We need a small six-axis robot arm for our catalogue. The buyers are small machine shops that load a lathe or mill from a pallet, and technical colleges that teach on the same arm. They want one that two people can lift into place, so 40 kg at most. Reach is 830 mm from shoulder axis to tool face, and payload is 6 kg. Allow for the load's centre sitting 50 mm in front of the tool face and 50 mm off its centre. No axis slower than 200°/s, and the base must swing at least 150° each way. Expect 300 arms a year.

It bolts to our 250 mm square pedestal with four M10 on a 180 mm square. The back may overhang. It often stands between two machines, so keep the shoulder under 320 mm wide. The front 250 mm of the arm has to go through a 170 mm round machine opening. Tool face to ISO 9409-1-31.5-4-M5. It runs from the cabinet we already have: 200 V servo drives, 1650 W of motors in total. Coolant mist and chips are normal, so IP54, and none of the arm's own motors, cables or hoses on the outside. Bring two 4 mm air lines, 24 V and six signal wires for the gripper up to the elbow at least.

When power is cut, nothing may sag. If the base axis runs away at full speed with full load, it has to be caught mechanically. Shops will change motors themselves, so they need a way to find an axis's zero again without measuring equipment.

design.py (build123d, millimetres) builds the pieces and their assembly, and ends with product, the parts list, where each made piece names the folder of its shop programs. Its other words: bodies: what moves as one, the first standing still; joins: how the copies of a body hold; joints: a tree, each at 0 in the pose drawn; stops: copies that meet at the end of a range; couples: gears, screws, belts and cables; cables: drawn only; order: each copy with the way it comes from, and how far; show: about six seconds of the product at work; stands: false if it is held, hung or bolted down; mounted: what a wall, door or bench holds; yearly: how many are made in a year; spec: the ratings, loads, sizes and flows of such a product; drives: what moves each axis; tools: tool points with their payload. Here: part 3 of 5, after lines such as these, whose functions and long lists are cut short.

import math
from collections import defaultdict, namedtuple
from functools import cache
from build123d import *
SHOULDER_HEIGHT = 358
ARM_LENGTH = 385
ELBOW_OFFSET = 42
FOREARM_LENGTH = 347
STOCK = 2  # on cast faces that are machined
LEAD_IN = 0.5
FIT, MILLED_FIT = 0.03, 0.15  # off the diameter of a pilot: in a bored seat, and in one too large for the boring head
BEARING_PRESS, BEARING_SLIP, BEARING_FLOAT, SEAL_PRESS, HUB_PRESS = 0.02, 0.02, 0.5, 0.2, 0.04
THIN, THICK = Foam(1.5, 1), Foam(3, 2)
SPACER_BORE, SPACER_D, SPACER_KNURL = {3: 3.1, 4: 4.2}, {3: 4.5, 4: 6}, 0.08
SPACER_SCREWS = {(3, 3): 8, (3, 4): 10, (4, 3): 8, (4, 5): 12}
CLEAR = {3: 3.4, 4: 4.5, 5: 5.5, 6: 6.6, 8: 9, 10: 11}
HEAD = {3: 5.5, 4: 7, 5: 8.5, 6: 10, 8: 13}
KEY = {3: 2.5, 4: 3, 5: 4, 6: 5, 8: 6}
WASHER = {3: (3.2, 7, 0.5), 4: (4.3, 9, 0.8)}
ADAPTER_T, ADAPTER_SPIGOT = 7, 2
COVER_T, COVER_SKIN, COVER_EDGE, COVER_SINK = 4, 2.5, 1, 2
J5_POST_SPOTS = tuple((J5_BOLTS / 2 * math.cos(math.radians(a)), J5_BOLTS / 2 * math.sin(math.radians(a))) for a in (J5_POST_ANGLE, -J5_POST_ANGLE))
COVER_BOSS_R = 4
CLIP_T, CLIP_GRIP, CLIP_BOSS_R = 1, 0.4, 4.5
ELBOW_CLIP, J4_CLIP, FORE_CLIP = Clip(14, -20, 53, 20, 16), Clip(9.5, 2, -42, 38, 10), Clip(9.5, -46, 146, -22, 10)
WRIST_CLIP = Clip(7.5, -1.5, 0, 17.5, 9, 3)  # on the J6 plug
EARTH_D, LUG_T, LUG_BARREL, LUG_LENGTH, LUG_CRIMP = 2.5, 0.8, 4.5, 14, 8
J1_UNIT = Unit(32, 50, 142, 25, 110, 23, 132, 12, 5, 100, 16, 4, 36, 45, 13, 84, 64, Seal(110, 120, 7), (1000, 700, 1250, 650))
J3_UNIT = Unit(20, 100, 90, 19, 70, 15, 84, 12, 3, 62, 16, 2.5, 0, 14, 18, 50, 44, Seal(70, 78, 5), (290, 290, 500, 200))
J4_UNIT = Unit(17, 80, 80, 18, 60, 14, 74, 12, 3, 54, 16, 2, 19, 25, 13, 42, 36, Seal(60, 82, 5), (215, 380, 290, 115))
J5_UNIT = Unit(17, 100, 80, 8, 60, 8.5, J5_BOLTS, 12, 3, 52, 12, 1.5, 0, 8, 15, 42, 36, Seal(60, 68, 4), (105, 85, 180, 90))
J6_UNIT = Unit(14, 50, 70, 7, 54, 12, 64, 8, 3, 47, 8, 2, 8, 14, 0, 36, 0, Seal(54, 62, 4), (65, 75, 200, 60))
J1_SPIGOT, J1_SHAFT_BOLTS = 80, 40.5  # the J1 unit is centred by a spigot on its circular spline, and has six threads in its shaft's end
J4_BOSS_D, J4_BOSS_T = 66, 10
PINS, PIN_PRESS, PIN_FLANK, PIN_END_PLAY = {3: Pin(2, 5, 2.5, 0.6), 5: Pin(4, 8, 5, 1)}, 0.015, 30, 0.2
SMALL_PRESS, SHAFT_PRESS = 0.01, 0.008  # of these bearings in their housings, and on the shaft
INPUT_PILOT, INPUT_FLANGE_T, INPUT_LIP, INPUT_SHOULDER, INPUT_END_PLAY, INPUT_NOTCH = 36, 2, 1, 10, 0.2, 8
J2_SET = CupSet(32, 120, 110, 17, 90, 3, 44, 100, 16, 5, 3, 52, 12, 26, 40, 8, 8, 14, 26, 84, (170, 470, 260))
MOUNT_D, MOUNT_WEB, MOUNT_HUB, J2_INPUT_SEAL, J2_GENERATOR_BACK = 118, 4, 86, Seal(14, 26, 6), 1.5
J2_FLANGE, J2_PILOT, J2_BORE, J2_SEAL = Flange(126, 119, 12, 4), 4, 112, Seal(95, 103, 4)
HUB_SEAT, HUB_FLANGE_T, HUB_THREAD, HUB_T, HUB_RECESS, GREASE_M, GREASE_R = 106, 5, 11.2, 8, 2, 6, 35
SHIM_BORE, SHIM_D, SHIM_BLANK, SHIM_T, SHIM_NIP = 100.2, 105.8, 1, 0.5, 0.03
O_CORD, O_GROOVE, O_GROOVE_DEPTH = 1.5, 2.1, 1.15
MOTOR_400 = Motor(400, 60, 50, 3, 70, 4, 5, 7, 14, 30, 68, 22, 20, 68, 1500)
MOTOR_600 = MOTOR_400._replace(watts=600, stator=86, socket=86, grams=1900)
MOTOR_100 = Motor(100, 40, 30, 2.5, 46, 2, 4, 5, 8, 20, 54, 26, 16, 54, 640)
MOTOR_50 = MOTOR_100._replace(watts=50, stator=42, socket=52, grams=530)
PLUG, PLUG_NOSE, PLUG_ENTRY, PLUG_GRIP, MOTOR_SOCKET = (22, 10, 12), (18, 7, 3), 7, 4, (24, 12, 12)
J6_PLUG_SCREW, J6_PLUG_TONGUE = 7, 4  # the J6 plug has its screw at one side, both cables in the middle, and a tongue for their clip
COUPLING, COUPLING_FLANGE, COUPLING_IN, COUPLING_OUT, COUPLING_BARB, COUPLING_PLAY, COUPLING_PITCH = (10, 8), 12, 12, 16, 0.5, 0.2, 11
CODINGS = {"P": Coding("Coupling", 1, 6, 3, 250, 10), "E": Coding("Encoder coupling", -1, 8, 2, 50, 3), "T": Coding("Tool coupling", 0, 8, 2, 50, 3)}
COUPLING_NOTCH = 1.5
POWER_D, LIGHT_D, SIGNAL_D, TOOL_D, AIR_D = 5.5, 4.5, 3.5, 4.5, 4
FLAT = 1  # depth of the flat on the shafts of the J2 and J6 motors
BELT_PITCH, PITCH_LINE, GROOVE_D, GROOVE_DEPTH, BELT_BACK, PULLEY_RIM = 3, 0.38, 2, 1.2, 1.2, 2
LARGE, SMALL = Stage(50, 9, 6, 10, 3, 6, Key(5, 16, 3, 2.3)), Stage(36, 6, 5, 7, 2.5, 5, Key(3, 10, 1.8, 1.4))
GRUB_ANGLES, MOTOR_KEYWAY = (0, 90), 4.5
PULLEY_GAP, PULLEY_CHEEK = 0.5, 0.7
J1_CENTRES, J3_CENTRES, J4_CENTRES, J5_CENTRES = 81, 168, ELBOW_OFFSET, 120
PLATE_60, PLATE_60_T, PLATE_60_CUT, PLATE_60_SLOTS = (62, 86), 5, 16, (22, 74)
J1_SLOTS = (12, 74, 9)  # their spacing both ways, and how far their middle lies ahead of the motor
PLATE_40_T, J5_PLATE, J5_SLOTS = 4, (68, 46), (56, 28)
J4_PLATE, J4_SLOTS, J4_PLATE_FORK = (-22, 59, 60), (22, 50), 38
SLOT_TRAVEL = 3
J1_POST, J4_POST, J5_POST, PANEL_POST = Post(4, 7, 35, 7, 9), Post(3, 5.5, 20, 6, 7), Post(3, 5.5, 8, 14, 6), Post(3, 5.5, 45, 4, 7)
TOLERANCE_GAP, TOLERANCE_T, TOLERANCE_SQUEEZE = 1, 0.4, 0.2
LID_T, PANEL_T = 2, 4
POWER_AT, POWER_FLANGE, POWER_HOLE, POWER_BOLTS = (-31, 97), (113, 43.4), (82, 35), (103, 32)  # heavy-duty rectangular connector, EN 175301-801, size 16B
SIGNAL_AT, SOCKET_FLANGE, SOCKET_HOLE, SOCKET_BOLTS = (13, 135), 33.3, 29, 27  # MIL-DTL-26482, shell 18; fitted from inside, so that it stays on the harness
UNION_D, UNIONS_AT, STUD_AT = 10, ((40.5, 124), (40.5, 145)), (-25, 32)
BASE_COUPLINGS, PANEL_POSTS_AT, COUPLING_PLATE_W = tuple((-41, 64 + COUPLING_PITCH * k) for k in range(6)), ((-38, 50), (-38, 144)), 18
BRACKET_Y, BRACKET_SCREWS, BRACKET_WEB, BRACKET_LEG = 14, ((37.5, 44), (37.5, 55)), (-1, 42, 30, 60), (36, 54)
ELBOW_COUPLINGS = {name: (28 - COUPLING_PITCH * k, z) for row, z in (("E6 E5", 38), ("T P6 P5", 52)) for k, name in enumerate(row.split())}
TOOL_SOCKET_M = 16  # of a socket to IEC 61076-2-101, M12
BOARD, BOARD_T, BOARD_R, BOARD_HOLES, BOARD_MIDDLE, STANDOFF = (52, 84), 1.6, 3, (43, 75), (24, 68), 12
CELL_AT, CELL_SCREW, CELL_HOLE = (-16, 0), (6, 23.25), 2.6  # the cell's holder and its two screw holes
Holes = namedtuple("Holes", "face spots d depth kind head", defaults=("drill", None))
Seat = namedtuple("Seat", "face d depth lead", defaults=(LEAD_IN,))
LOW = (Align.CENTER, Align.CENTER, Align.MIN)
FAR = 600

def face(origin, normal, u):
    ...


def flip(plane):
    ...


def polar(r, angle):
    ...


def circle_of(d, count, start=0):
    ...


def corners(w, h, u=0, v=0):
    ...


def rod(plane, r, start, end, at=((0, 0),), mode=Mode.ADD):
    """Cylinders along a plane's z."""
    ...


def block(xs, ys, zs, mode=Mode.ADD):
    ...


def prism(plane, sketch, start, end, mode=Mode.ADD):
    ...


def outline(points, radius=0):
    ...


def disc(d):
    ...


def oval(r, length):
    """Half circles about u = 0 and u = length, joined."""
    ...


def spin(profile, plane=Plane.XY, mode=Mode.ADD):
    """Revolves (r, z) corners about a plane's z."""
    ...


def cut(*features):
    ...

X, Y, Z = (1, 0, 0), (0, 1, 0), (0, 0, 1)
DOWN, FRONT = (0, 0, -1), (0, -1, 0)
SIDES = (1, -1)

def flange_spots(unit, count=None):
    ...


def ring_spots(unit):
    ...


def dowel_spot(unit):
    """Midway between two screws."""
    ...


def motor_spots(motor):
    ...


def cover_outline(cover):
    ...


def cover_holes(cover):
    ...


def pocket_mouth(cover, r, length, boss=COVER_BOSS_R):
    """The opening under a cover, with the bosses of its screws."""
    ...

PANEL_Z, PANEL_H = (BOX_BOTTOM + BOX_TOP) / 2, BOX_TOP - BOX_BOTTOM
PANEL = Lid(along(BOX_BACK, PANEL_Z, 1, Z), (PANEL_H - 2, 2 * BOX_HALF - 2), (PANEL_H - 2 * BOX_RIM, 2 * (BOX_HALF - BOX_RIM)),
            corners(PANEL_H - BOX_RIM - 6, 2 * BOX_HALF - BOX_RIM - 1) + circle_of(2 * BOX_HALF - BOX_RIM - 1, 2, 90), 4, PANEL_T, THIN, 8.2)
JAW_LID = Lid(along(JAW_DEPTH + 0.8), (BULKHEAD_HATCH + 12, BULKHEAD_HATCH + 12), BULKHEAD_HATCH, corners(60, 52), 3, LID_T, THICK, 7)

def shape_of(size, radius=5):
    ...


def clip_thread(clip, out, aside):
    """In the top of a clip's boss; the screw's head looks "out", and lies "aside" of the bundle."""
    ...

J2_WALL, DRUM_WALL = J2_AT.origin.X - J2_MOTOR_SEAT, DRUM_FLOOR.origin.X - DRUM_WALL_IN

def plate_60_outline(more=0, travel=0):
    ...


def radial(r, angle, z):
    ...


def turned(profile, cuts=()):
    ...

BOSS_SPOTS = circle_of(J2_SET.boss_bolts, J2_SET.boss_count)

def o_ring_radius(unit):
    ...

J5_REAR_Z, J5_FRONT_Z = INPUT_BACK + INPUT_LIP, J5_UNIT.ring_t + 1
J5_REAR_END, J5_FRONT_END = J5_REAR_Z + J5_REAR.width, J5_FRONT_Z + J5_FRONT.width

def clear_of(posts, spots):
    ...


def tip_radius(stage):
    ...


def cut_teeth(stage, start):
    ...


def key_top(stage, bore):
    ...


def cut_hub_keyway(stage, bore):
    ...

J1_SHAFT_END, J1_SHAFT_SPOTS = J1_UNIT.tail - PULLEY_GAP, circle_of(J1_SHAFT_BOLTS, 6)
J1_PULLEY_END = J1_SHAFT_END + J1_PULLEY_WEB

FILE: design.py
def slotted(blank, motor, slots, m):
    with BuildSketch() as sketch:
        add(blank)
        Circle(motor.pilot / 2 + 0.15, mode=Mode.SUBTRACT)
        with Locations(*slots):
            SlotCenterToCenter(SLOT_TRAVEL, CLEAR[m], mode=Mode.SUBTRACT)
    return sketch.sketch


def plate_threads(motor, t, start=45):
    return [Holes(Plane.XY.offset(t), circle_of(motor.bolts, motor.count, start), motor.m, t, "tap through")]


def flat(sketch, t, cuts=()):
    with BuildPart() as part:
        extrude(sketch, t, dir=Z)
        cut(*cuts)
    return part.part


# Each flat piece: its laser-cut outline, its thickness, and the holes that are drilled afterwards
def plate_60():
    return slotted(plate_60_outline(), MOTOR_400, corners(*PLATE_60_SLOTS), 4), PLATE_60_T, plate_threads(MOTOR_400, PLATE_60_T)


def plate_j1():
    """Its slots lie ahead of the motor, where the posts stand between the reducer and the base's flange."""
    u, v, half, (length, _, middle) = PLATE_60[0] / 2, PLATE_60[1] / 2, MOTOR_400.frame / 2 + 1, J1_SLOTS
    ears = [(u, half), (middle + length / 2 + 7, v), (middle - length / 2 - 7, v), (middle - length / 2 - 7 + half - v, half), (-u, half)]
    blank = outline([*ears, *((a, -b) for a, b in ears[::-1])], 3)
    return slotted(blank, MOTOR_400, corners(*J1_SLOTS), 4), PLATE_60_T, plate_threads(MOTOR_400, PLATE_60_T)


def plate_j4():
    """Forked round the reducer's pulley: the belt goes on through the fork, and the plate comes off past the cables."""
    low, high, width = J4_PLATE
    with BuildSketch() as blank:
        add(outline(corners(high - low, width, (high + low) / 2), 3))
        with Locations((J4_CENTRES, 0)):
            add(oval(J4_PLATE_FORK / 2, J4_PLATE_FORK), mode=Mode.SUBTRACT)
    return slotted(blank.sketch, MOTOR_100, corners(*J4_SLOTS, J4_CENTRES), 3), PLATE_40_T, plate_threads(MOTOR_100, PLATE_40_T)


def plate_j5():
    return slotted(outline(corners(*J5_PLATE), 5), MOTOR_100, corners(*J5_SLOTS), 3), PLATE_40_T, plate_threads(MOTOR_100, PLATE_40_T, 135)


def pierced(blank, *holes):
    with BuildSketch() as sketch:
        add(blank)
        for spots, d in holes:
            with Locations(*spots):
                Circle(d / 2, mode=Mode.SUBTRACT)
    return sketch.sketch


def on_panel(x, z):
    return (z - PANEL_Z, x)


POWER_SPOT, SIGNAL_SPOT, STUD_SPOT = on_panel(*POWER_AT), on_panel(*SIGNAL_AT), on_panel(*STUD_AT)
UNION_SPOTS = tuple(on_panel(*at) for at in UNIONS_AT)
BOARD_SPOTS = corners(*BOARD_HOLES[::-1], *on_panel(*BOARD_MIDDLE))
STANDOFF_D = 4.2


PANEL_POST_SPOTS = tuple(on_panel(*at) for at in PANEL_POSTS_AT)


def lid_plate(lid):
    holes, outer = [], Plane.XY.offset(lid.t)
    cuts = [Holes(outer, lid.screws, SPACER_D[lid.m], lid.t, "ream")]
    with BuildSketch() as blank:
        add(shape_of(lid.size))
        if lid is PANEL:
            add(outline(corners(*POWER_HOLE, *POWER_SPOT), 3), mode=Mode.SUBTRACT)
            holes = [((SIGNAL_SPOT,), SOCKET_HOLE), (UNION_SPOTS, UNION_D + 0.4)]
            cuts += [Holes(outer, corners(SOCKET_BOLTS, SOCKET_BOLTS, *SIGNAL_SPOT), CLEAR[3], lid.t), Holes(outer, PANEL_POST_SPOTS, PANEL_POST.m, lid.t, "tap through"),
                     Holes(outer, (*corners(*POWER_BOLTS, *POWER_SPOT), STUD_SPOT), 4, lid.t, "tap through"), Holes(outer, BOARD_SPOTS, STANDOFF_D, lid.t, "ream")]
    return pierced(blank.sketch, *holes), lid.t, cuts


def cut_couplings(spots):
    with Locations(*spots):
        Rectangle(COUPLING[1] + COUPLING_PLAY, COUPLING[0] + COUPLING_PLAY, mode=Mode.SUBTRACT)


def coupling_plate():
    """It stands on two posts behind the power socket, and holds the couplings of the six motor cables."""
    (low, _), (high, _) = PANEL_POST_SPOTS
    with BuildSketch() as blank:
        add(outline(corners(high - low + 10, COUPLING_PLATE_W, (high + low) / 2, BASE_COUPLINGS[0][0]), 3))
        cut_couplings([on_panel(*at) for at in BASE_COUPLINGS])
    return pierced(blank.sketch, (PANEL_POST_SPOTS, CLEAR[PANEL_POST.m])), LID_T, []


# The elbow's bracket: x and y are the elbow's x and z, and z runs forward
BRACKET_FACE, BRACKET_CLIP = J4_CLIP.x - J4_CLIP.d / 2 - CLIP_T, (J4_CLIP.z + J4_CLIP.reach, BRACKET_Y - J4_CLIP.y)
BRACKET_BEND, BRACKET_LENGTH = LID_T, BRACKET_CLIP[1] + 6


def bracket_web():
    left, right, low, high = BRACKET_WEB
    with BuildSketch() as web:
        add(outline(corners(right - left, high - low, (right + left) / 2, (high + low) / 2), 2))
        cut_couplings(ELBOW_COUPLINGS.values())
    return pierced(web.sketch, (BRACKET_SCREWS, CLEAR[4]))


def make_coupling_bracket():
    """Holds five couplings toward the elbow's lid; its leg carries the clip at which the twist of J4 begins."""
    low, high = BRACKET_LEG
    inner, outer, start = BRACKET_FACE, BRACKET_FACE - LID_T, BRACKET_WEB[0]
    with BuildSketch() as section:
        Polygon((outer, 0), (start, 0), (start, LID_T), (inner, LID_T), (inner, BRACKET_LENGTH), (outer, BRACKET_LENGTH), align=None)
        fillet(section.vertices().sort_by_distance((inner, LID_T, 0))[0], BRACKET_BEND)
        fillet(section.vertices().sort_by_distance((outer, 0, 0))[0], BRACKET_BEND + LID_T)
    with BuildPart() as part:
        extrude(bracket_web(), LID_T, dir=Z)
        prism(Plane.XZ, section.sketch, -high, -low)
        cut(Holes(face((inner, 0, 0), X, Y), (BRACKET_CLIP,), CLEAR[4], LID_T))
    return part.part


def lid_gasket(lid):
    with BuildSketch() as sketch:
        add(pierced(shape_of(lid.size), (lid.screws, SPACER_D[lid.m])))
        add(shape_of(lid.opening), mode=Mode.SUBTRACT)
    return sketch.sketch, lid.foam.free, []


def cover_gasket(pocket):
    with BuildSketch() as sketch:
        add(pierced(cover_outline(pocket[0]), (pocket[0].screws, SPACER_D[3])))
        add(pocket_mouth(*pocket, COVER_BOSS_R + 0.5), mode=Mode.SUBTRACT)
    return sketch.sketch, THIN.free, []


def make_plate(plate):
    return flat(*plate())


def make_lid(lid):
    return flat(*lid_plate(lid))


def make_lid_gasket(lid):
    return flat(*lid_gasket(lid))


def make_cover_gasket(pocket):
    return flat(*cover_gasket(pocket))


def make_encoder_board():
    holder = [(CELL_AT[0] + s * CELL_SCREW[0], CELL_AT[1] + s * CELL_SCREW[1]) for s in SIDES]
    return flat(pierced(outline(corners(*BOARD), BOARD_R), (corners(*BOARD_HOLES), 3.2), (holder, CELL_HOLE)), BOARD_T)


# ---------------------------------------------------------------- bought: strain-wave units
def spline_radius(unit):
    return round(unit.size * 1.27, 1)


def back_plate(unit):
    return min(unit.t / 4, 5)


def race(unit, play):
    """The vee of the crossed rollers, from its lower to its upper edge."""
    r, low = unit.ring_d / 2 + play, back_plate(unit) - unit.t
    return [(r, low * 0.7), (r + min(1.2, -low / 5), low * 0.5), (r, low * 0.3)]


def flange_holes(unit):
    return Holes(Plane.XY, flange_spots(unit), CLEAR[unit.m], unit.t)


def ring_threads(unit):
    return Holes(Plane.XY.offset(unit.ring_t), ring_spots(unit), unit.m, unit.m * 3, "tap through")


def boss_threads():
    return Holes(flip(Plane.XY.offset(-J4_UNIT.t - J4_BOSS_T)), corners(*J4_SLOTS), 3, 9, "tap through")


def input_opening(unit):
    """The flat unit is open on both sides."""
    return INPUT_PILOT / 2 if unit is J5_UNIT else unit.shaft / 2 + 0.03


def make_output_bearing(unit):
    r, low, outer = unit.ring_d / 2 + 0.05, back_plate(unit) - unit.t, (unit.d - FIT) / 2
    return turned([(r, low), (outer, low), (outer, 0, 0.3), (r, 0), *race(unit, 0.05)[::-1]], [flange_holes(unit)])


def make_flexspline(unit):
    """The hat with the input's cover; its teeth are not drawn"""
    r, shaft, outer, plate = spline_radius(unit), input_opening(unit), (unit.d - FIT) / 2, back_plate(unit) - unit.t
    boss = (J4_BOSS_D / 2, J4_BOSS_T) if unit is J4_UNIT else ((MOTOR_50.pilot - FIT) / 2, 2) if unit is J6_UNIT else None
    back = [(shaft, -unit.t - boss[1]), (boss[0], -unit.t - boss[1], 0.3), (boss[0], -unit.t)] if boss else [(shaft, -unit.t)]
    rim = unit.ring_t - 3
    return turned([*back, (outer, -unit.t, 0.3), (outer, plate), (r, plate), (r, rim), (r - 0.6, rim), (r - 0.6, plate), (shaft, plate)],
                  [flange_holes(unit), *([boss_threads()] if unit is J4_UNIT else [])])


def make_circular_spline(unit):
    """With the bearing's inner ring, the front cover and the O-ring's groove."""
    r, outer, top, low = spline_radius(unit) + 0.2, (unit.ring_d - FIT) / 2, unit.ring_t, back_plate(unit) - unit.t + 0.3
    shaft, seal = input_opening(unit), o_ring_radius(unit)
    groove = [(seal + O_GROOVE / 2, top), (seal + O_GROOVE / 2, top - O_GROOVE_DEPTH), (seal - O_GROOVE / 2, top - O_GROOVE_DEPTH), (seal - O_GROOVE / 2, top)]
    spigot, tip = (J1_SPIGOT - FIT) / 2, top + unit.recess - 0.2
    front = [(spigot, top), (spigot, tip, LEAD_IN), (shaft, tip)] if unit is J1_UNIT else [(shaft, top)]
    return turned([(r, low), (outer, low), *race(unit, -FIT / 2), (outer, top, LEAD_IN), *groove, *front, (shaft, top - 2.5), (r, top - 2.5)],
                  [ring_threads(unit), Seat(face((*dowel_spot(unit), top), Z, X), unit.m, PINS[unit.m].head + PIN_END_PLAY, 0.3)])


def cut_flat(d, start, end):
    block((d / 2 - FLAT, d), (-d, d), (start, end), Mode.SUBTRACT)


def key_floor(stage, plane, shaft):
    """The floor of a keyway that begins on a plane, and runs along its z."""
    return within(plane, radial(shaft / 2 - stage.key.shaft, 0, 0))


def key_outline(key, length):
    return Pos(key.w / 2, 0) * oval(key.w / 2, length - key.w)


def cut_keyway(stage, plane, shaft):
    """It runs out at the shaft's end."""
    prism(key_floor(stage, plane, shaft), key_outline(stage.key, 40), 0, stage.key.w, Mode.SUBTRACT)


def make_key(stage):
    return flat(key_outline(stage.key, stage.key.length), stage.key.w)


def pulley_seat(unit):
    """Where the pulley begins on a reducer's input."""
    return flip(Plane.XY).offset(unit.t + PULLEY_GAP + {J4_UNIT: J4_BOSS_T, J5_UNIT: INPUT_FLANGE_T}.get(unit, 0))


J1_SHAFT_THREADS = Holes(pulley_seat(J1_UNIT).offset(J1_SHAFT_END), J1_SHAFT_SPOTS, 3, 8, "tap")
END_WEB = 3  # under the screw in the end of a motor's shaft
J2_SHAFT_END, J6_SHAFT_END = MOTOR_600.shaft_length - J2_WALL, MOTOR_50.shaft_length - J6_UNIT.t - ADAPTER_T - ADAPTER_SPIGOT

def cut_shaft_socket(mouth, bore, depth, m):
    """D-shaped, with a cone that leads the shaft's flat in; the end screw comes from the other side."""
    with BuildSketch() as socket:
        Circle(bore / 2)
        with Locations((bore - FLAT + 0.02, 0)):
            Rectangle(bore, bore, mode=Mode.SUBTRACT)
    prism(mouth, socket.sketch, -depth, 0, Mode.SUBTRACT)
    spin([(0, -2), (bore / 2 - FLAT - LEAD_IN, -2), (bore / 2 + LEAD_IN, 0), (0, 0)], mouth, Mode.SUBTRACT)
    rod(mouth, CLEAR[m] / 2, -depth - END_WEB, 0, mode=Mode.SUBTRACT)
    rod(mouth, HEAD[m] / 2 + 1.5, -depth - END_WEB, -FAR, mode=Mode.SUBTRACT)


def make_wave_generator(unit):
    back, front, shaft = -unit.t - unit.tail - (J4_BOSS_T if unit is J4_UNIT else 0), unit.ring_t - 0.5, (unit.shaft - FIT) / 2
    cam, cam_end = spline_radius(unit) - 0.7, unit.ring_t - 3
    cam_start = cam_end - unit.size * 0.4
    with BuildPart() as part:
        if unit is J5_UNIT:  # tight in the rear bearing, and a close slip in the front one
            tight, close, shoulder, step_at = (unit.shaft + SHAFT_PRESS) / 2, (unit.shaft - BEARING_SLIP / 2) / 2, INPUT_SHOULDER / 2, J5_FRONT_Z - INPUT_END_PLAY
            spin([(0, back), (shaft, back, 0.3), (shaft, J5_REAR_Z), (tight, J5_REAR_Z), (tight, J5_REAR_END), (shoulder, J5_REAR_END), (shoulder, cam_start), (cam, cam_start),
                  (cam, cam_end), (shoulder, cam_end), (shoulder, step_at), (close, step_at), (close, J5_FRONT_END, LEAD_IN), (0, J5_FRONT_END)])
        else:
            spin([(0, back), (shaft, back, 0.3), (shaft, cam_start), (cam, cam_start), (cam, cam_end), (shaft, cam_end), (shaft, front), (0, front)])
        if unit is J6_UNIT:
            cut_shaft_socket(flip(Plane.XY.offset(back)), unit.bore, J6_SHAFT_END - back, 3)
        elif unit is J1_UNIT:
            cut(J1_SHAFT_THREADS)
        else:
            cut_keyway(LARGE if unit is J3_UNIT else SMALL, pulley_seat(unit), unit.shaft)
        if unit in (J1_UNIT, J4_UNIT):
            rod(Plane.XY, unit.bore / 2, back, front, mode=Mode.SUBTRACT)
    return part.part


CUP_THREADS = Holes(Plane.XY.offset(J2_SET.length), BOSS_SPOTS, J2_SET.boss_m, J2_SET.boss_t, "tap through")


def make_cup():
    """The flexspline of J2, with the threaded clamp ring inside its boss; its teeth are not drawn"""
    r, boss_r, end = spline_radius(J2_SET), (J2_SET.boss_d - FIT) / 2, J2_SET.length
    floor, bore = end - 2 * HUB_RECESS, J2_SET.boss_bore / 2
    return turned([(r - 0.6, 1.5), (r, 1.5), (r, floor), (boss_r, floor), (boss_r, end, LEAD_IN), (bore, end), (bore, end - J2_SET.boss_t),
                   (boss_r, end - J2_SET.boss_t), (boss_r, floor - 0.6), (r - 0.6, floor - 0.6)], [CUP_THREADS])


def make_cup_spline():
    r, outer, pilot, t = spline_radius(J2_SET) + 0.2, (J2_SET.d - FIT) / 2, (J2_SET.pilot_d - FIT) / 2, J2_SET.t
    return turned([(r, 0), (outer, 0, LEAD_IN), (outer, t, 0.3), (pilot, t), (pilot, t + J2_SET.pilot_t, 0.3), (r, t + J2_SET.pilot_t)],
                  [Holes(Plane.XY.offset(t), flange_spots(J2_SET), CLEAR[J2_SET.m], t), Holes(flip(Plane.XY), (dowel_spot(J2_SET),), J2_SET.m, 2 * J2_SET.m)])


def make_cup_generator():
    cam, hub, back, front = spline_radius(J2_SET) - 0.7, J2_SET.shaft / 2, -J2_GENERATOR_BACK, J2_SHAFT_END + END_WEB
    with BuildPart() as part:
        spin([(0, back), (hub, back, 0.3), (hub, 2), (cam, 2), (cam, J2_SET.t - 2), (hub, J2_SET.t - 2), (hub, front, 0.3), (0, front)])
        cut_shaft_socket(flip(Plane.XY.offset(back)), J2_SET.bore, J2_SHAFT_END - back, 5)
    return part.part


# ---------------------------------------------------------------- bought: servo motors
def motor_section(motor, relieved=True):
    with BuildSketch() as section:
        Rectangle(motor.frame, motor.frame)
        Circle(motor.frame * 0.665, mode=Mode.INTERSECT)
        if relieved:
            with PolarLocations(motor.bolts / 2, 4, 45):
                add(oval(HEAD[motor.m] / 2 + 0.9, 10), mode=Mode.SUBTRACT)
    return section.sketch


def motor_socket(motor):
    """The mouth of the socket on the motor's -x side. It looks to the rear; at J6 it looks out along the axis of J5."""
    if motor is MOTOR_50:
        return face((-motor.frame / 2 - 0.5, 0, -motor.socket), (-1, 0, 0), Y)
    return face((-(motor.frame + MOTOR_SOCKET[1]) / 2, 0, -motor.socket), DOWN, Y)


def plug_screw(motor):
    return (J6_PLUG_SCREW if motor is MOTOR_50 else 0, 0)


def plug_entries(motor):
    """The place and size of the power cable and of the encoder cable."""
    if motor is MOTOR_50:
        return ((WRIST_CLIP.x - SIGNAL_D / 2, 0), LIGHT_D), ((WRIST_CLIP.x + LIGHT_D / 2, 0), SIGNAL_D)
    return ((PLUG_ENTRY, 0), POWER_D), ((-PLUG_ENTRY, 0), SIGNAL_D)


def socket_thread(motor):
    return Holes(motor_socket(motor).offset(-PLUG_NOSE[2]), (plug_screw(motor),), 3, 6, "tap")


def socket_holder(motor):
    return "Brake" if motor.socket > motor.stator else "Stator"


def plug_nose(play):
    """One corner is cut off as the key."""
    u, v = PLUG_NOSE[0] / 2 + play, PLUG_NOSE[1] / 2 + play
    return outline([(-u, -v), (u, -v), (u, v - 2), (u - 2, v), (-u, v)])


def add_socket(motor):
    mouth = motor_socket(motor)
    prism(mouth, outline(corners(*MOTOR_SOCKET[:2])), -MOTOR_SOCKET[2], 0)
    prism(mouth, plug_nose(0.1), -PLUG_NOSE[2], 0, Mode.SUBTRACT)
    cut(socket_thread(motor))


WRIST_CLIP_THREAD = clip_thread(WRIST_CLIP, Y, (-1, 0, 0))._replace(depth=J6_PLUG_TONGUE, kind="tap through")


def make_motor_plug(motor):
    """z = 0 on the socket's mouth. Its crimp contacts are not drawn"""
    rear = Plane.XY.offset(PLUG[2])
    with BuildPart() as part:
        prism(Plane.XY, plug_nose(0), -PLUG_NOSE[2], 0)
        chamfer(part.edges().group_by(Axis.Z)[0], LEAD_IN)
        extrude(outline(corners(*PLUG[:2]), 2), PLUG[2])
        if motor is MOTOR_50:
            reach, length = WRIST_CLIP.reach + 4, WRIST_CLIP.z + 4 - PLUG[2] / 2
            prism(WRIST_CLIP_THREAD.face, outline(corners(reach + 4, length, reach / 2 - 2, 4 - length / 2), 2), -J6_PLUG_TONGUE, 0)
            cut(WRIST_CLIP_THREAD)
        cut(Holes(rear, (plug_screw(motor),), CLEAR[3], PLUG[2] + PLUG_NOSE[2]), *(Holes(rear, (spot,), d + 0.1, PLUG_GRIP) for spot, d in plug_entries(motor)))
    return part.part


def coupling_nose(coding, play):
    u, v = COUPLING[0] / 2 - 1 - play, COUPLING[1] / 2 - 1 - play
    with BuildSketch() as nose:
        Rectangle(2 * u, 2 * v)
        with Locations((coding.key * u, v)):
            RegularPolygon(COUPLING_NOTCH, 4, mode=Mode.SUBTRACT)
    return nose.sketch


def make_coupling_socket(coding):
    """Snaps into a plate, whose face is z = 0. Its crimp contacts are not drawn"""
    half, catch = COUPLING[0] / 2, -LID_T - 0.05
    with BuildPart() as part:
        prism(Plane.XY, outline(corners(*COUPLING)), -COUPLING_IN, PLUG_GRIP)
        extrude(outline(corners(COUPLING_FLANGE, COUPLING[1])), 1)
        prism(Plane.XZ, outline([(-half, catch - 3), (half, catch - 3), (half + COUPLING_BARB, catch), (-half - COUPLING_BARB, catch)]), -2, 2)
        prism(Plane.XY, coupling_nose(coding, 0), PLUG_GRIP - COUPLING_IN, PLUG_GRIP, Mode.SUBTRACT)
        rod(Plane.XY, POWER_D / 2, -COUPLING_IN, 0, mode=Mode.SUBTRACT)
    return part.part


def make_coupling_plug(coding):
    """Keyed, with its latch on one side."""
    with BuildPart() as part:
        prism(Plane.XY, coupling_nose(coding, 0.1), -PLUG_GRIP, PLUG_GRIP)
        prism(Plane.XY, outline(corners(*COUPLING), 1), PLUG_GRIP, COUPLING_OUT)
        block((-2, 2), (COUPLING[1] / 2, COUPLING[1] / 2 + 1.2), (1.5, COUPLING_OUT - 4))
        rod(Plane.XY, POWER_D / 2, COUPLING_OUT - PLUG_GRIP, COUPLING_OUT, mode=Mode.SUBTRACT)
    return part.part


def make_stator(motor):
    pilot = (motor.pilot - FIT) / 2
    with BuildPart() as part:
        prism(Plane.XY, motor_section(motor, False), -motor.flange, 0)
        prism(Plane.XY, motor_section(motor), -motor.stator, -motor.flange)
        spin([(0, 0), (pilot, 0), (pilot, motor.pilot_t, 1), (0, motor.pilot_t)])
        if socket_holder(motor) == "Stator":
            add_socket(motor)
        rod(Plane.XY, motor.frame / 4 + 0.5, 6 - motor.stator, -motor.flange - 2, mode=Mode.SUBTRACT)
        rod(Plane.XY, motor.shaft / 2 + 0.02, -motor.stator, motor.pilot_t, mode=Mode.SUBTRACT)
        cut(Holes(Plane.XY, motor_spots(motor), CLEAR[motor.m], motor.flange))
    return part.part


def shaft_thread(motor):
    m = 5 if motor.frame > 40 else 3
    return Holes(Plane.XY.offset(motor.shaft_length), ((0, 0),), m, 2.4 * m, "tap through")


def make_rotor(motor):
    """Shaft, magnets, the brake's disc and the encoder's code disc."""
    rear = -motor.stator - motor.brake
    with BuildPart() as part:
        rod(Plane.XY, (motor.shaft - FIT) / 2, rear - 6, motor.shaft_length)
        chamfer(part.edges().sort_by(Axis.Z)[-1], LEAD_IN)
        rod(Plane.XY, motor.frame / 4, 6.1 - motor.stator, -motor.flange - 2.1)
        rod(Plane.XY, motor.frame / 4, rear - 6, rear - 5)
        rod(Plane.XY, motor.frame / 3, -motor.stator - 6, -motor.stator - 3)
        if motor in (MOTOR_400, MOTOR_100):
            cut_keyway(LARGE if motor is MOTOR_400 else SMALL, Plane.XY.offset(MOTOR_KEYWAY), motor.shaft)
        else:  # at J2 the shaft is round where the seal runs
            cut_flat(motor.shaft, motor.pilot_t + (J2_INPUT_SEAL.width + 1 if motor is MOTOR_600 else 2), motor.shaft_length)
        cut(shaft_thread(motor))
    return part.part


def make_brake(motor):
    with BuildPart() as part:
        prism(Plane.XY, motor_section(motor), -motor.stator - motor.brake, -motor.stator)
        if socket_holder(motor) == "Brake":
            add_socket(motor)
        rod(Plane.XY, motor.shaft / 2 + 1, -motor.stator - motor.brake, -motor.stator, mode=Mode.SUBTRACT)
        rod(Plane.XY, motor.frame / 3 + 1, -motor.stator - 6.2, -motor.stator - 2.8, mode=Mode.SUBTRACT)
    return part.part


def make_encoder(motor):
    front = -motor.stator - motor.brake
    with BuildPart() as part:
        spin([(0, front - motor.encoder), (motor.frame * 0.36, front - motor.encoder, 1.5), (motor.frame * 0.36, front), (0, front)])
        rod(Plane.XY, motor.frame / 4 + 1, front - 8, front, mode=Mode.SUBTRACT)
    return part.part


# ---------------------------------------------------------------- bought: belts, bearings, seals and fittings
def motor_hub_radius(stage, bore):
    return math.ceil(key_top(stage, bore) + stage.grub)


def motor_pulley_threads(stage, bore):
    r = motor_hub_radius(stage, bore)
    return [Holes(radial(r, angle, -(stage.hub + PULLEY_CHEEK) / 2), ((0, 0),), stage.m, r - bore / 2 + 1, "tap through") for angle in GRUB_ANGLES]


def make_motor_pulley(stage, bore):
    """z = 0 where the teeth begin; the hub lies toward -z."""
    hub, cheek, tip = motor_hub_radius(stage, bore), tip_radius(stage) + 1.6, tip_radius(stage)
    with BuildPart() as part:
        spin([(bore / 2, -stage.hub), (hub, -stage.hub), (hub, -PULLEY_CHEEK), (cheek, -PULLEY_CHEEK), (cheek, 0), (tip, 0), (tip, stage.face),
              (cheek, stage.face), (cheek, stage.face + PULLEY_CHEEK), (bore / 2, stage.face + PULLEY_CHEEK)])
        cut_teeth(stage, 0)
        cut_hub_keyway(stage, bore)
        cut(*motor_pulley_threads(stage, bore))
    return part.part


def belt_lean(driven, driver, centres):
    return math.degrees(math.asin((tip_radius(driven) - tip_radius(driver)) / centres))


def belt_length(driven, driver, centres):
    lean = math.radians(belt_lean(driven, driver, centres))
    return BELT_PITCH * round(2 * centres * math.cos(lean) / BELT_PITCH + (driven.teeth + driver.teeth) / 2 + (driven.teeth - driver.teeth) * lean / math.pi)


def make_belt(driven, driver, centres):
    """Its teeth are drawn on the free spans only"""
    lean, free = belt_lean(driven, driver, centres), int((centres - 20) / BELT_PITCH)
    with BuildPart() as part:
        with BuildSketch():
            for back, mode in ((BELT_BACK, Mode.ADD), (0, Mode.SUBTRACT)):
                big, small = tip_radius(driven) + back, tip_radius(driver) + back
                (x0, y0), (x1, y1) = polar(big, 90 - lean), polar(small, 90 - lean)
                with BuildLine():
                    ThreePointArc((x0, y0), (-big, 0), (x0, -y0))
                    Line((x0, -y0), (centres + x1, -y1))
                    ThreePointArc((centres + x1, -y1), (centres + small, 0), (centres + x1, y1))
                    Line((centres + x1, y1), (x0, y0))
                make_face(mode=mode)
            with Locations(*(Pos((x0 + x1 + centres) / 2, s * (y0 + y1) / 2) * Rot(0, 0, -s * lean) for s in SIDES)), GridLocations(BELT_PITCH, 0, free, 1):
                Rectangle(GROOVE_D - 0.4, 2 * (GROOVE_DEPTH - 0.1))
        extrude(amount=driven.belt / 2, both=True)
    return part.part


def make_inner_ring(idler):
    r, mid, w = idler.bore / 2, (idler.bore + idler.d) / 4 - 1, idler.width
    return turned([(r, 0, 0.3), (mid, 0), (mid, w * 0.3), (mid + 1.5, w / 2), (mid, w * 0.7), (mid, w), (r, w, 0.3)])


def make_outer_ring(idler):
    r, mid, w = idler.d / 2, (idler.bore + idler.d) / 4 - 0.96, idler.width
    return turned([(mid, 0.2), (r - 1.6, 0.2), (r - 1.6, 0), (r, 0, 0.3), (r, w, 0.3), (r - 1.6, w), (r - 1.6, w - 0.2), (mid, w - 0.2), (mid, w * 0.7), (mid + 1.5, w / 2), (mid, w * 0.3)])


def make_tolerance_ring(idler):
    """Its rims lie in the seat, and its waves press on the bearing; they are drawn as one bead"""
    rim, crest, w = (idler.d + HUB_PRESS) / 2 + TOLERANCE_GAP, (idler.d - TOLERANCE_SQUEEZE) / 2, idler.width
    inside = [(rim - TOLERANCE_T, 0), (rim - TOLERANCE_T, 1), (crest, 2), (crest, w - 2), (rim - TOLERANCE_T, w - 1), (rim - TOLERANCE_T, w)]
    return turned([*((r + TOLERANCE_T, z) for r, z in inside), *inside[::-1]])


BREATHER_STUD = 7


def make_breather():
    """With a membrane under its hexagon cap."""
    with BuildPart() as part:
        with BuildSketch():
            RegularPolygon(5, 6, major_radius=False)
        extrude(amount=6)
        spin([(0, -BREATHER_STUD), (GREASE_M / 2, -BREATHER_STUD, LEAD_IN), (GREASE_M / 2, 0), (0, 0)])
        rod(Plane.XY, 1.5, -BREATHER_STUD, 4, mode=Mode.SUBTRACT)
        rod(face((0, 0, 3), Y, X), 0.75, -6, 6, mode=Mode.SUBTRACT)
    return part.part


def make_lip_seal(seal):
    shaft, outer, w = seal.shaft / 2, (seal.d + SEAL_PRESS) / 2, seal.width
    return turned([(outer - 1.2, 0), (outer, 0, 0.3), (outer, w), (shaft + 0.6, w), (shaft - 0.2, 1), (shaft + 1, 0.5), (shaft + 1.6, w - 1.2), (outer - 1.2, w - 1.2)])


def make_o_ring(unit):
    with BuildPart() as part:
        Torus(o_ring_radius(unit), O_CORD / 2)
    return part.part


def make_clip(clip):
    """A cushioned P-clip; the screw is at the origin and the bundle runs along y."""
    r, m = clip.d / 2, clip.m
    with BuildPart() as part:
        with BuildSketch(Plane.XZ):
            with Locations((-clip.reach, r + CLIP_T)):
                Circle(r + CLIP_T)
            Polygon((-clip.reach, 0), (HEAD[m] / 2 + 1, 0), (HEAD[m] / 2 + 1, 2 * CLIP_T), (-clip.reach, 2 * CLIP_T), align=None)
            with Locations((-clip.reach, r + CLIP_T)):
                Circle(r, mode=Mode.SUBTRACT)
        extrude(amount=m + 0.5, both=True)
        cut(Holes(Plane.XY.offset(2 * CLIP_T), ((0, 0),), CLEAR[m], 2 * CLIP_T))
    return part.part


SOCKET_T, SOCKET_IN, SOCKET_OUT, SOCKET_SHELL = 2.4, 11.6, 17.5, 28.6
SOCKET_THREADS = Holes(Plane.XY.offset(SOCKET_T), corners(SOCKET_BOLTS, SOCKET_BOLTS), 3, SOCKET_T, "tap through")


def make_signal_socket():
    """A square-flange bayonet socket with its gasket, its key and 32 contacts."""
    rear, r = SOCKET_SHELL / 2 - 1, SOCKET_SHELL / 2
    with BuildPart() as part:
        extrude(outline(corners(SOCKET_FLANGE, SOCKET_FLANGE), 3), SOCKET_T)
        spin([(0, -SOCKET_IN), (rear, -SOCKET_IN, 1), (rear, 1), (r, 1), (r, SOCKET_OUT, 0.5), (r - 1.5, SOCKET_OUT), (r - 1.5, SOCKET_T + 7), (0, SOCKET_T + 7)])
        rod(Plane.XY, 1, SOCKET_T, SOCKET_OUT - 1, ((r - 1.7, 0),))
        rod(Plane.XY, 0.5, SOCKET_T, SOCKET_OUT - 3, circle_of(20, 18) + circle_of(12.5, 10) + circle_of(5, 4))
        cut(SOCKET_THREADS)
    return part.part


POWER_T, POWER_IN, POWER_OUT, POWER_COLLAR, POWER_INSERT, POWER_LEVER = 4, 16, 29, 93, (77.5, 34), (8, 49, 38)


def make_power_socket():
    """A bulkhead housing with its gasket, two locking levers and an insert of 40 pins; the levers are drawn shut"""
    width = POWER_FLANGE[1]
    with BuildPart() as part:
        extrude(outline(corners(*POWER_FLANGE), 4), POWER_T)
        extrude(outline(corners(POWER_COLLAR, width), 4), POWER_OUT)
        prism(Plane.XY, outline(corners(*POWER_INSERT), 3), -POWER_IN, 0)
        with Locations((0, 0, POWER_OUT / 2)), GridLocations(POWER_COLLAR - 2 * POWER_LEVER[0], 0, 2, 1):
            Box(*POWER_LEVER[:2], POWER_LEVER[2] - POWER_OUT / 2, align=LOW)
        prism(Plane.XY, outline(corners(POWER_COLLAR, width)), POWER_OUT, POWER_LEVER[2], Mode.SUBTRACT)
        prism(Plane.XY, outline(corners(POWER_COLLAR - 8, width - 7), 2), POWER_OUT / 2, POWER_OUT, Mode.SUBTRACT)
        with Locations((0, 0, POWER_OUT / 2)), GridLocations(6.5, 6.5, 10, 4):
            Cylinder(1.25, 10, align=LOW)
        cut(Holes(Plane.XY.offset(POWER_T), corners(*POWER_BOLTS), CLEAR[4], POWER_T))
    return part.part


TOOL_SOCKET_IN = 10


def make_tool_socket():
    """Screws into a wall with its O-ring; the keyed insert has eight contacts."""
    with BuildPart() as part:
        with BuildSketch():
            RegularPolygon(9, 6, major_radius=False)
        extrude(amount=4)
        spin([(0, -TOOL_SOCKET_IN), (TOOL_SOCKET_M / 2, -TOOL_SOCKET_IN, LEAD_IN), (TOOL_SOCKET_M / 2, 1), (7.5, 1), (7.5, 13, LEAD_IN), (6, 13), (6, 5), (4.1, 5), (4.1, 12), (0, 12)])
        rod(Plane.XY, 0.5, 6, 12, ((0, 0), *circle_of(5.5, 8)[1:]), Mode.SUBTRACT)
        rod(Plane.XY, 0.8, 5, 12, ((4.1, 0),), Mode.SUBTRACT)
    return part.part


UNION_IN, UNION_OUT = 14, 10


def make_air_union():
    with BuildPart() as part:
        with BuildSketch():
            RegularPolygon(7, 6, major_radius=False)
        extrude(amount=4)
        rod(Plane.XY, UNION_D / 2, -UNION_IN, UNION_OUT)
        rod(Plane.XY, 2, -UNION_IN, UNION_OUT, mode=Mode.SUBTRACT)
    return part.part


def make_nut(d, across, height):
    with BuildPart() as part:
        with BuildSketch():
            RegularPolygon(across / 2, 6, major_radius=False)
            Circle(d / 2, mode=Mode.SUBTRACT)
        extrude(amount=height)
    return part.part


def make_lock_nut():
    with BuildPart() as part:
        add(make_nut(4, 7, 3.2))
        spin([(2, 3.2), (3.3, 3.2), (2.8, 5), (2, 5)])
    return part.part


def make_ring_terminal():
    """The screw is at the origin and the barrel points along x."""
    with BuildPart() as part:
        extrude(disc(8), LUG_T)
        block((0, LUG_LENGTH - 6), (-1.5, 1.5), (0, LUG_T))
        rod(face((0, 0, LUG_BARREL / 2), X, Y), LUG_BARREL / 2, LUG_LENGTH - LUG_CRIMP, LUG_LENGTH)
        rod(face((0, 0, LUG_BARREL / 2), X, Y), EARTH_D / 2 + 0.1, 0, LUG_LENGTH, mode=Mode.SUBTRACT)
        cut(Holes(Plane.XY.offset(LUG_T), ((0, 0),), WASHER[4][0], LUG_T))
    return part.part


def post_thread(post):
    return Holes(Plane.XY.offset(post.length), ((0, 0),), post.m, post.thread, "tap through")


def make_post(post):
    """It stands on z = 0, and its stud points to -z."""
    with BuildPart() as part:
        with BuildSketch():
            RegularPolygon(post.across / 2, 6, major_radius=False)
        extrude(amount=post.length)
        spin([(0, -post.stud), (post.m / 2, -post.stud, 0.12 * post.m), (post.m / 2, 0), (0, 0)])
        cut(post_thread(post))
    return part.part


def cut_key(m_key, top, depth):
    with BuildSketch(Plane.XY.offset(top)) as key:
        RegularPolygon(m_key / 2, 6, major_radius=False)
    extrude(key.sketch, -depth, mode=Mode.SUBTRACT)


@cache
def make_cap_screw(m, length):
    with BuildPart() as part:
        spin([(0, -length), (m / 2, -length, 0.12 * m), (m / 2, 0), (HEAD[m] / 2, 0), (HEAD[m] / 2, m, 0.1 * m), (0, m)])
        cut_key(KEY[m], m, 0.55 * m)
    return part.part


@cache
def make_button_screw(m, length):
    with BuildPart() as part:
        spin([(0, -length), (m / 2, -length, 0.12 * m), (m / 2, 0), (0.95 * m, 0), (0.95 * m, 0.08 * m), (0.8 * m, 0.3 * m), (0.45 * m, 0.55 * m), (0, 0.55 * m)])
        cut_key(KEY[m] - 0.5, 0.55 * m, 0.35 * m)
    return part.part


@cache
def make_set_screw(m, length):
    with BuildPart() as part:
        spin([(0, -length), (m / 2, -length, 0.12 * m), (m / 2, 0), (0, 0)])
        cut_key(m / 2, 0, 0.4 * m)
    return part.part


@cache
def make_sems_screw(m, length, screw=make_cap_screw):
    """With its captive washer, whose underside is at z = 0."""
    _, outside, t = WASHER[m]
    with BuildPart() as part:
        rod(Plane.XY, outside / 2, 0, t)
        with Locations((0, 0, t)):
            add(screw(m, length))
    return part.part


def make_spacer(m, length):
    """Its foot bears on z = 0. The knurl that bites into the cover is drawn as a tight shank"""
    bore, r = SPACER_BORE[m] / 2, (SPACER_D[m] + SPACER_KNURL) / 2
    return turned([(bore, 0), (r, 0, 0.1), (r, length, 0.1), (bore, length)])


@cache
def make_dowel(d, length):
    return turned([(0, 0), (d / 2, 0, 0.1 * d), (d / 2, length, 0.1 * d), (0, length)])


def make_diamond_pin(d):
    """Its head stands on z = 0, with the lands toward y."""
    pin, head = PINS[d], (d - FIT) / 2
    shank, corner = (pin.shank + PIN_PRESS) / 2, pin.land / 2 + head * math.tan(math.radians(PIN_FLANK))
    with BuildPart() as part:
        spin([(0, -pin.length), (shank, -pin.length, 0.1 * d), (shank, 0), (head, 0), (head, pin.head, 0.1 * d), (0, pin.head)])
        for s in SIDES:
            relief = [(s * pin.land / 2, head), (s * corner, 0), (s * pin.land / 2, -head), (s * d, -head), (s * d, head)]
            prism(Plane.XY, outline(relief), 0, pin.head, Mode.SUBTRACT)
    return part.part


STANDOFF_THREAD = Holes(Plane.XY.offset(STANDOFF), ((0, 0),), 3, 6.5, "tap")


def make_standoff():
    """Closed at the panel's outer face; the hexagon head that clinches into the sheet and holds it is drawn as a tight shank"""
    r = (STANDOFF_D + 0.02) / 2
    return turned([(0, 0), (r, 0), (r, STANDOFF), (0, STANDOFF)], [STANDOFF_THREAD])


# ---------------------------------------------------------------- where each copy stands, and the order of assembly
ELBOW_HEIGHT = SHOULDER_HEIGHT + ARM_LENGTH
WRIST_HEIGHT = ELBOW_HEIGHT + ELBOW_OFFSET
ORIGIN = {"base": Pos(), "shoulder": Pos(), "upper arm": Pos(0, 0, SHOULDER_HEIGHT), "elbow": Pos(0, 0, ELBOW_HEIGHT),
          **dict.fromkeys(("forearm", "wrist", "flange"), Pos(0, -FOREARM_LENGTH, WRIST_HEIGHT))}
LINKS = list(ORIGIN)
PLACES, BODIES = defaultdict(list), {link: [] for link in LINKS}
JOINS, JOINTS, COUPLES, DRIVES = [], [], [], []
UNITS = {1: J1_UNIT, 3: J3_UNIT, 4: J4_UNIT, 5: J5_UNIT, 6: J6_UNIT}
SEALS = {2: J2_SEAL, **{n: unit.seal for n, unit in UNITS.items()}}
MOTORS = {1: MOTOR_400, 2: MOTOR_600, 3: MOTOR_400, 4: MOTOR_100, 5: MOTOR_100, 6: MOTOR_50}
MOTOR_PLACES, LUGS, COUPLINGS = {}, {}, {}
OUT = 250


def world(link, plane):
    return Plane(ORIGIN[link] * plane.location)


def within(plane, local):
    return Plane(plane.location * local.location)


def put(piece, body, plane, spots=((0, 0),)):
    names = []
    for spot in spots:
        PLACES[piece].append(plane.location * Pos(*spot))
        names.append(f"{piece}-{len(PLACES[piece])}")
    BODIES.setdefault(body, []).extend(names)
    return names


def step(names, way=None, travel=OUT):
    return {"put": names, "from": [round(v, 6) for v in way], "travel": travel} if way is not None else {"put": names}


def group(name, steps, way, travel=OUT):
    return [{"group": name, "steps": steps}, step(["@" + name], way, travel)]


def link(piece, body):
    return put(piece, body, world(body, Plane.XY))


def screws(body, plane, spots, m, length, kind="Cap screw"):
    """Heads, washers or shoulders bear on the plane."""
    return [step(put(f"{kind} M{m}x{length}", body, plane, spots), plane.z_dir)]


def hinge(name, on, moves, plane, limits=None):
    JOINTS.append({"name": name, "type": "hinge", "on": on, "moves": moves, "at": list(plane.origin), "axis": list(plane.z_dir), **({"range": limits} if limits else {})})


def pressed(piece, body, plane, into, way):
    names = put(piece, body, plane)
    JOINS.append([names[0], into, "press"])
    return step(names, way)


def reducer(n, at):
    """The unit with its O-ring. Without a belt the wave generator turns with the motor."""
    unit, inner, outer = UNITS[n], LINKS[n - 1], LINKS[n]
    turning = f"J{n} rotor" if unit is J6_UNIT else f"J{n} input"
    parts = (put(f"J{n} output bearing", inner, at) + put(f"J{n} flexspline", inner, at) + put(f"J{n} circular spline", outer, at) + put(f"J{n} wave generator", turning, at))
    hinge(turning, inner, turning, at)
    COUPLES.append({"follows": turning, "drive": f"J{n}", "ratio": unit.teeth + 1, "between": [parts[3], parts[2]], "unit": True})
    return [step(parts), step(put(f"O-ring {unit.o_ring}", outer, at.offset(unit.ring_t - O_GROOVE_DEPTH / 2)), at.z_dir)]


def clocking_pin(n, at, into):
    """Pressed in before the link meets its reducer, so that no press force goes through the crossed rollers. Its lands bear along the bolt circle."""
    unit = UNITS[n]
    return pressed(f"Diamond pin {unit.m}", LINKS[n], within(at, face((*dowel_spot(unit), unit.ring_t), DOWN, X)), into, -at.z_dir)


def cup_set(at):
    """The motor rides with the circular spline, and the flexspline stands still with the shoulder."""
    parts = put("J2 flexspline", "shoulder", at) + put("J2 circular spline", "upper arm", at) + put("J2 wave generator", "J2 rotor", at)
    hinge("J2 rotor", "upper arm", "J2 rotor", flip(at))
    COUPLES.append({"follows": "J2 rotor", "drive": "J2", "ratio": J2_SET.teeth, "between": [parts[2], parts[0]], "unit": True})
    return [step(parts), pressed("Dowel 5x20", "upper arm", within(at, face((*dowel_spot(J2_SET), 2 * J2_SET.m), DOWN, X)), parts[1], -at.z_dir)]


def flange_screws(n, plane, spots, m, length, over=0):
    """At J5 two of them are the posts of the cover; the others may go through a housing that lies over the flange."""
    posts = J5_POST_SPOTS if n == 5 else ()
    return screws(LINKS[n - 1], plane.offset(over), clear_of(posts, spots), m, length) + ([step(put("J5 post", LINKS[n - 1], plane, posts), plane.z_dir)] if posts else [])


def unit_screws(n, at, length, over=0):
    unit = UNITS[n]
    return flange_screws(n, flip(at.offset(-unit.t)), flange_spots(unit), unit.m, length, over)


def ring_screws(n, at, wall, length):
    return screws(LINKS[n], at.offset(UNITS[n].ring_t + wall), ring_spots(UNITS[n]), UNITS[n].m, length)


def lip_seal(n, at, start, into, way):
    return pressed(f"Lip seal {SEALS[n].shaft}x{SEALS[n].d}", LINKS[n - 1], at.offset(start), into, way)


def motor(n, body, at, u, length):
    """The motor, turned so that its socket lies opposite u, and its screws."""
    spec, case = MOTORS[n], face(at.origin, at.z_dir, u)
    name = f"{spec.watts} W braked"
    parts = put(f"Stator {name}", body, case) + put(f"Rotor {name}", f"J{n} rotor", at) + put(f"Encoder {name}", body, case) + put(f"Brake {name}", body, case)
    MOTOR_PLACES[n] = (body, within(case, motor_socket(spec)), parts[:2])
    return [step(parts, -at.z_dir), *screws(body, flip(case.offset(-spec.flange)), [(u, -v) for u, v in motor_spots(spec)], spec.m, length)]


def motor_plug(n):
    body, mouth, _ = MOTOR_PLACES[n]
    if n == 6:  # the clip is closed round both cables before the plug goes in
        plug = group("J6 plug with clip", [step(put("J6 plug", body, mouth)), *clip(WRIST_CLIP, body, WRIST_CLIP_THREAD, 6, mouth)], mouth.z_dir)
    else:
        plug = [step(put("Motor plug", body, mouth), mouth.z_dir)]
    return [*plug, *screws(body, mouth.offset(PLUG[2]), (plug_screw(MOTORS[n]),), 3, 20)]


def key_name(stage):
    return f"Key {stage.key.w}x{stage.key.w}x{stage.key.length}"


def keyed(pulley, body, plane, stage, shaft, key_at, grub_z):
    """The key, the pulley, one set screw on the key and one on the shaft."""
    floor = key_floor(stage, key_at, shaft)
    tops = [within(plane, radial(tip + stage.grub, angle, grub_z)) for tip, angle in zip((key_top(stage, shaft), (shaft - FIT) / 2), GRUB_ANGLES)]
    return [step(put(key_name(stage), body, floor), floor.z_dir), step(put(pulley, body, plane), key_at.z_dir),
            *(step(put(f"Set screw M{stage.m}x{stage.grub}", body, top), top.z_dir) for top in tops)]


def driven_pulley(n, at, stage):
    """The middle of its belt, and its steps."""
    unit, body = UNITS[n], f"J{n} input"
    plane = within(at, pulley_seat(unit))
    middle = plane.offset(stage.hub + stage.face / 2)
    if unit is J1_UNIT:
        return middle, [step(put("J1 pulley", body, plane), plane.z_dir), *screws(body, plane.offset(J1_PULLEY_END), J1_SHAFT_SPOTS, 3, 10)]
    return middle, keyed(f"J{n} pulley", body, plane, stage, unit.shaft, plane, stage.hub / 2)


def belt_motor(n, at, u, plate, t, stage, middle):
    """The motor on its plate, with its pulley in line with the reducer's."""
    body, spec = LINKS[n - 1], MOTORS[n]
    level = (middle.origin - at.origin).dot(at.z_dir)
    teeth = (flip(at.offset(level)) if n == 1 else at.offset(level)).offset(-stage.face / 2)  # at J1 the hub lies away from the motor
    key = min(level - stage.face / 2 - stage.hub * (n != 1), spec.shaft_length - stage.key.length)
    hinge(f"J{n} rotor", body, f"J{n} rotor", face(at.origin, -middle.z_dir, at.x_dir))
    return [step(put(plate, body, at)), *motor(n, body, at, u, spec.flange + t + (spec.flange + t) % 2),
            *keyed(f"Motor pulley {stage.teeth}", f"J{n} rotor", teeth, stage, spec.shaft, at.offset(key), -(stage.hub + PULLEY_CHEEK) / 2)]


def belt(n, middle, at):
    names = put(f"J{n} belt", LINKS[n - 1], face(middle.origin, middle.z_dir, -at.x_dir))
    pulley = next(name for name in BODIES[f"J{n} rotor"] if name.startswith("Motor pulley"))
    COUPLES.append({"follows": f"J{n} rotor", "drive": f"J{n} input", "between": [pulley, f"J{n} pulley-1"], "belt": names[0]})
    return {"put": names, "in_place": "wound"}


def bearing(name, at, into, way, outer, inner):
    """Its outer ring is pressed in; "outer" and "inner" are the links that the rings turn with."""
    rings = put(f"{name} outer", outer, at) + put(f"{name} inner", inner, at)
    JOINS.append([rings[0], into, "press"])
    return step(rings, way)


def tolerance_ring(n, stub, seat, into):
    _, idler, reach = stub
    return pressed(f"Tolerance ring {idler.d}", LINKS[n], flip(seat).offset(reach), into, seat.z_dir)


def idle_bearing(n, stub, seat):
    _, idler, reach = stub
    return bearing(f"Bearing {idler.name[:4]}", flip(seat).offset(reach), f"Tolerance ring {idler.d}-1", seat.z_dir, LINKS[n], LINKS[n - 1])


def idle_stub(n, stub, seat, length):
    unit, idler, reach = stub
    body, at = LINKS[n - 1], flip(seat)
    lined = [step(put(f"J{n} stub", body, at)), pressed(f"J{n} liner", body, at, f"J{n} stub-1", seat.z_dir)]
    JOINS.append([f"J{n} liner-1", f"J{n} stub-1", "snap"])
    if n == 2:
        lined.append(step(put("J2 shim", body, at.offset(reach - SHIM_T + SHIM_NIP)), at.z_dir))
        JOINS.append(["Bearing 6820 inner-1", "J2 stub-1", "press"])
    return [*group(f"J{n} stub with liner", lined, seat.z_dir), *flange_screws(n, seat.offset(idler.flange), flange_spots(unit, idler.count), unit.m, length)]


def gasket(name, body, plane, foam):
    """It is drawn at its free thickness."""
    return step(put(f"{name} gasket", body, plane.offset((foam.set - foam.free) / 2)), plane.z_dir)


def spacers(into, body, plane, spots, m, length):
    """The step that presses them into a cover, and the step of their screws."""
    names = put(f"Earthing spacer M{m}x{length}", body, plane, spots)
    JOINS.extend([name, into, "press"] for name in names)
    return step(names, -plane.z_dir), *screws(body, plane.offset(length), spots, m, SPACER_SCREWS[m, length], "Button screw")


def lid(name, body, spec, fittings=()):
    plane = world(body, spec.face)
    foam, plate = gasket(name, body, plane, spec.foam), put(name, body, plane.offset(spec.foam.set))
    feet, screwed = spacers(plate[0], body, plane, spec.screws, spec.m, spec.foam.set + spec.t)
    built, onto = group(name.lower(), [step(plate), feet, *fittings], plane.z_dir)
    if spec is JAW_LID:  # down between the jaws, then back onto the bulkhead
        foam, onto = ({"put": one["put"], "path": [[0, -8, 0], [0, 0, 120]]} for one in (foam, onto))
    return [foam, built, onto, screwed]


def clip(spec, body, thread, length=8, on=None):
    """On its link, or on a piece that stands on the plane "on"."""
    plane = within(on, thread.face) if on else world(body, thread.face)
    return [step(put(f"Clip {spec.d}", body, plane, thread.spots), plane.z_dir), *screws(body, plane.offset(2 * CLIP_T), thread.spots, thread.d, length, "Button screw")]


def terminal(name, body, lug):
    """Its barrel points along the plane's x."""
    LUGS.setdefault(name, []).append(lug)
    return step(put("Ring terminal", body, lug), lug.z_dir)


def earth_screws(body, threads, *ways):
    plane = world(body, threads.face).offset(-STOCK)
    return [*(terminal(body, body, face(plane.from_local_coords(spot), plane.z_dir, way)) for spot, way in zip(threads.spots, ways)),
            *screws(body, plane.offset(LUG_T), threads.spots, 4, 8, "Earth screw")]


def coupling(name, body, mouth):
    """Socket and plug, snapped into a plate from the plug's side."""
    COUPLINGS[body, name] = mouth
    kind = CODINGS[name[0]].name
    halves = put(f"{kind} socket", body, mouth) + put(f"{kind} plug", body, mouth)
    JOINS.append([halves[0], "Coupling plate-1" if body == "base" else "Coupling bracket-1", "snap"])
    return step(halves, mouth.z_dir, 40)

def covers(name, body, cover, cheeks):
    steps = []
    for plane in (world(body, cheek) for cheek in cheeks):
        under, plugs = plane.offset(THIN.set), cover_holes(cover)[1]
        shell, bezel = put(f"{name} cover", body, under), put(f"{name} bezel", body, under.offset(COVER_T))
        JOINS.append([bezel[0], shell[0], "glue"])  # an elastic glue
        feet, screwed = spacers(shell[0], body, plane, cover.screws, 3, THIN.set + COVER_T - COVER_SINK)
        steps += [gasket(name, body, plane, THIN), *group(f"{shell[0]} with spacers", [step(shell), feet], plane.z_dir), step(bezel, plane.z_dir),
                  *screws(body, within(under, plugs.face), plugs.spots, 3, 4, "Set screw"), screwed]
    return steps
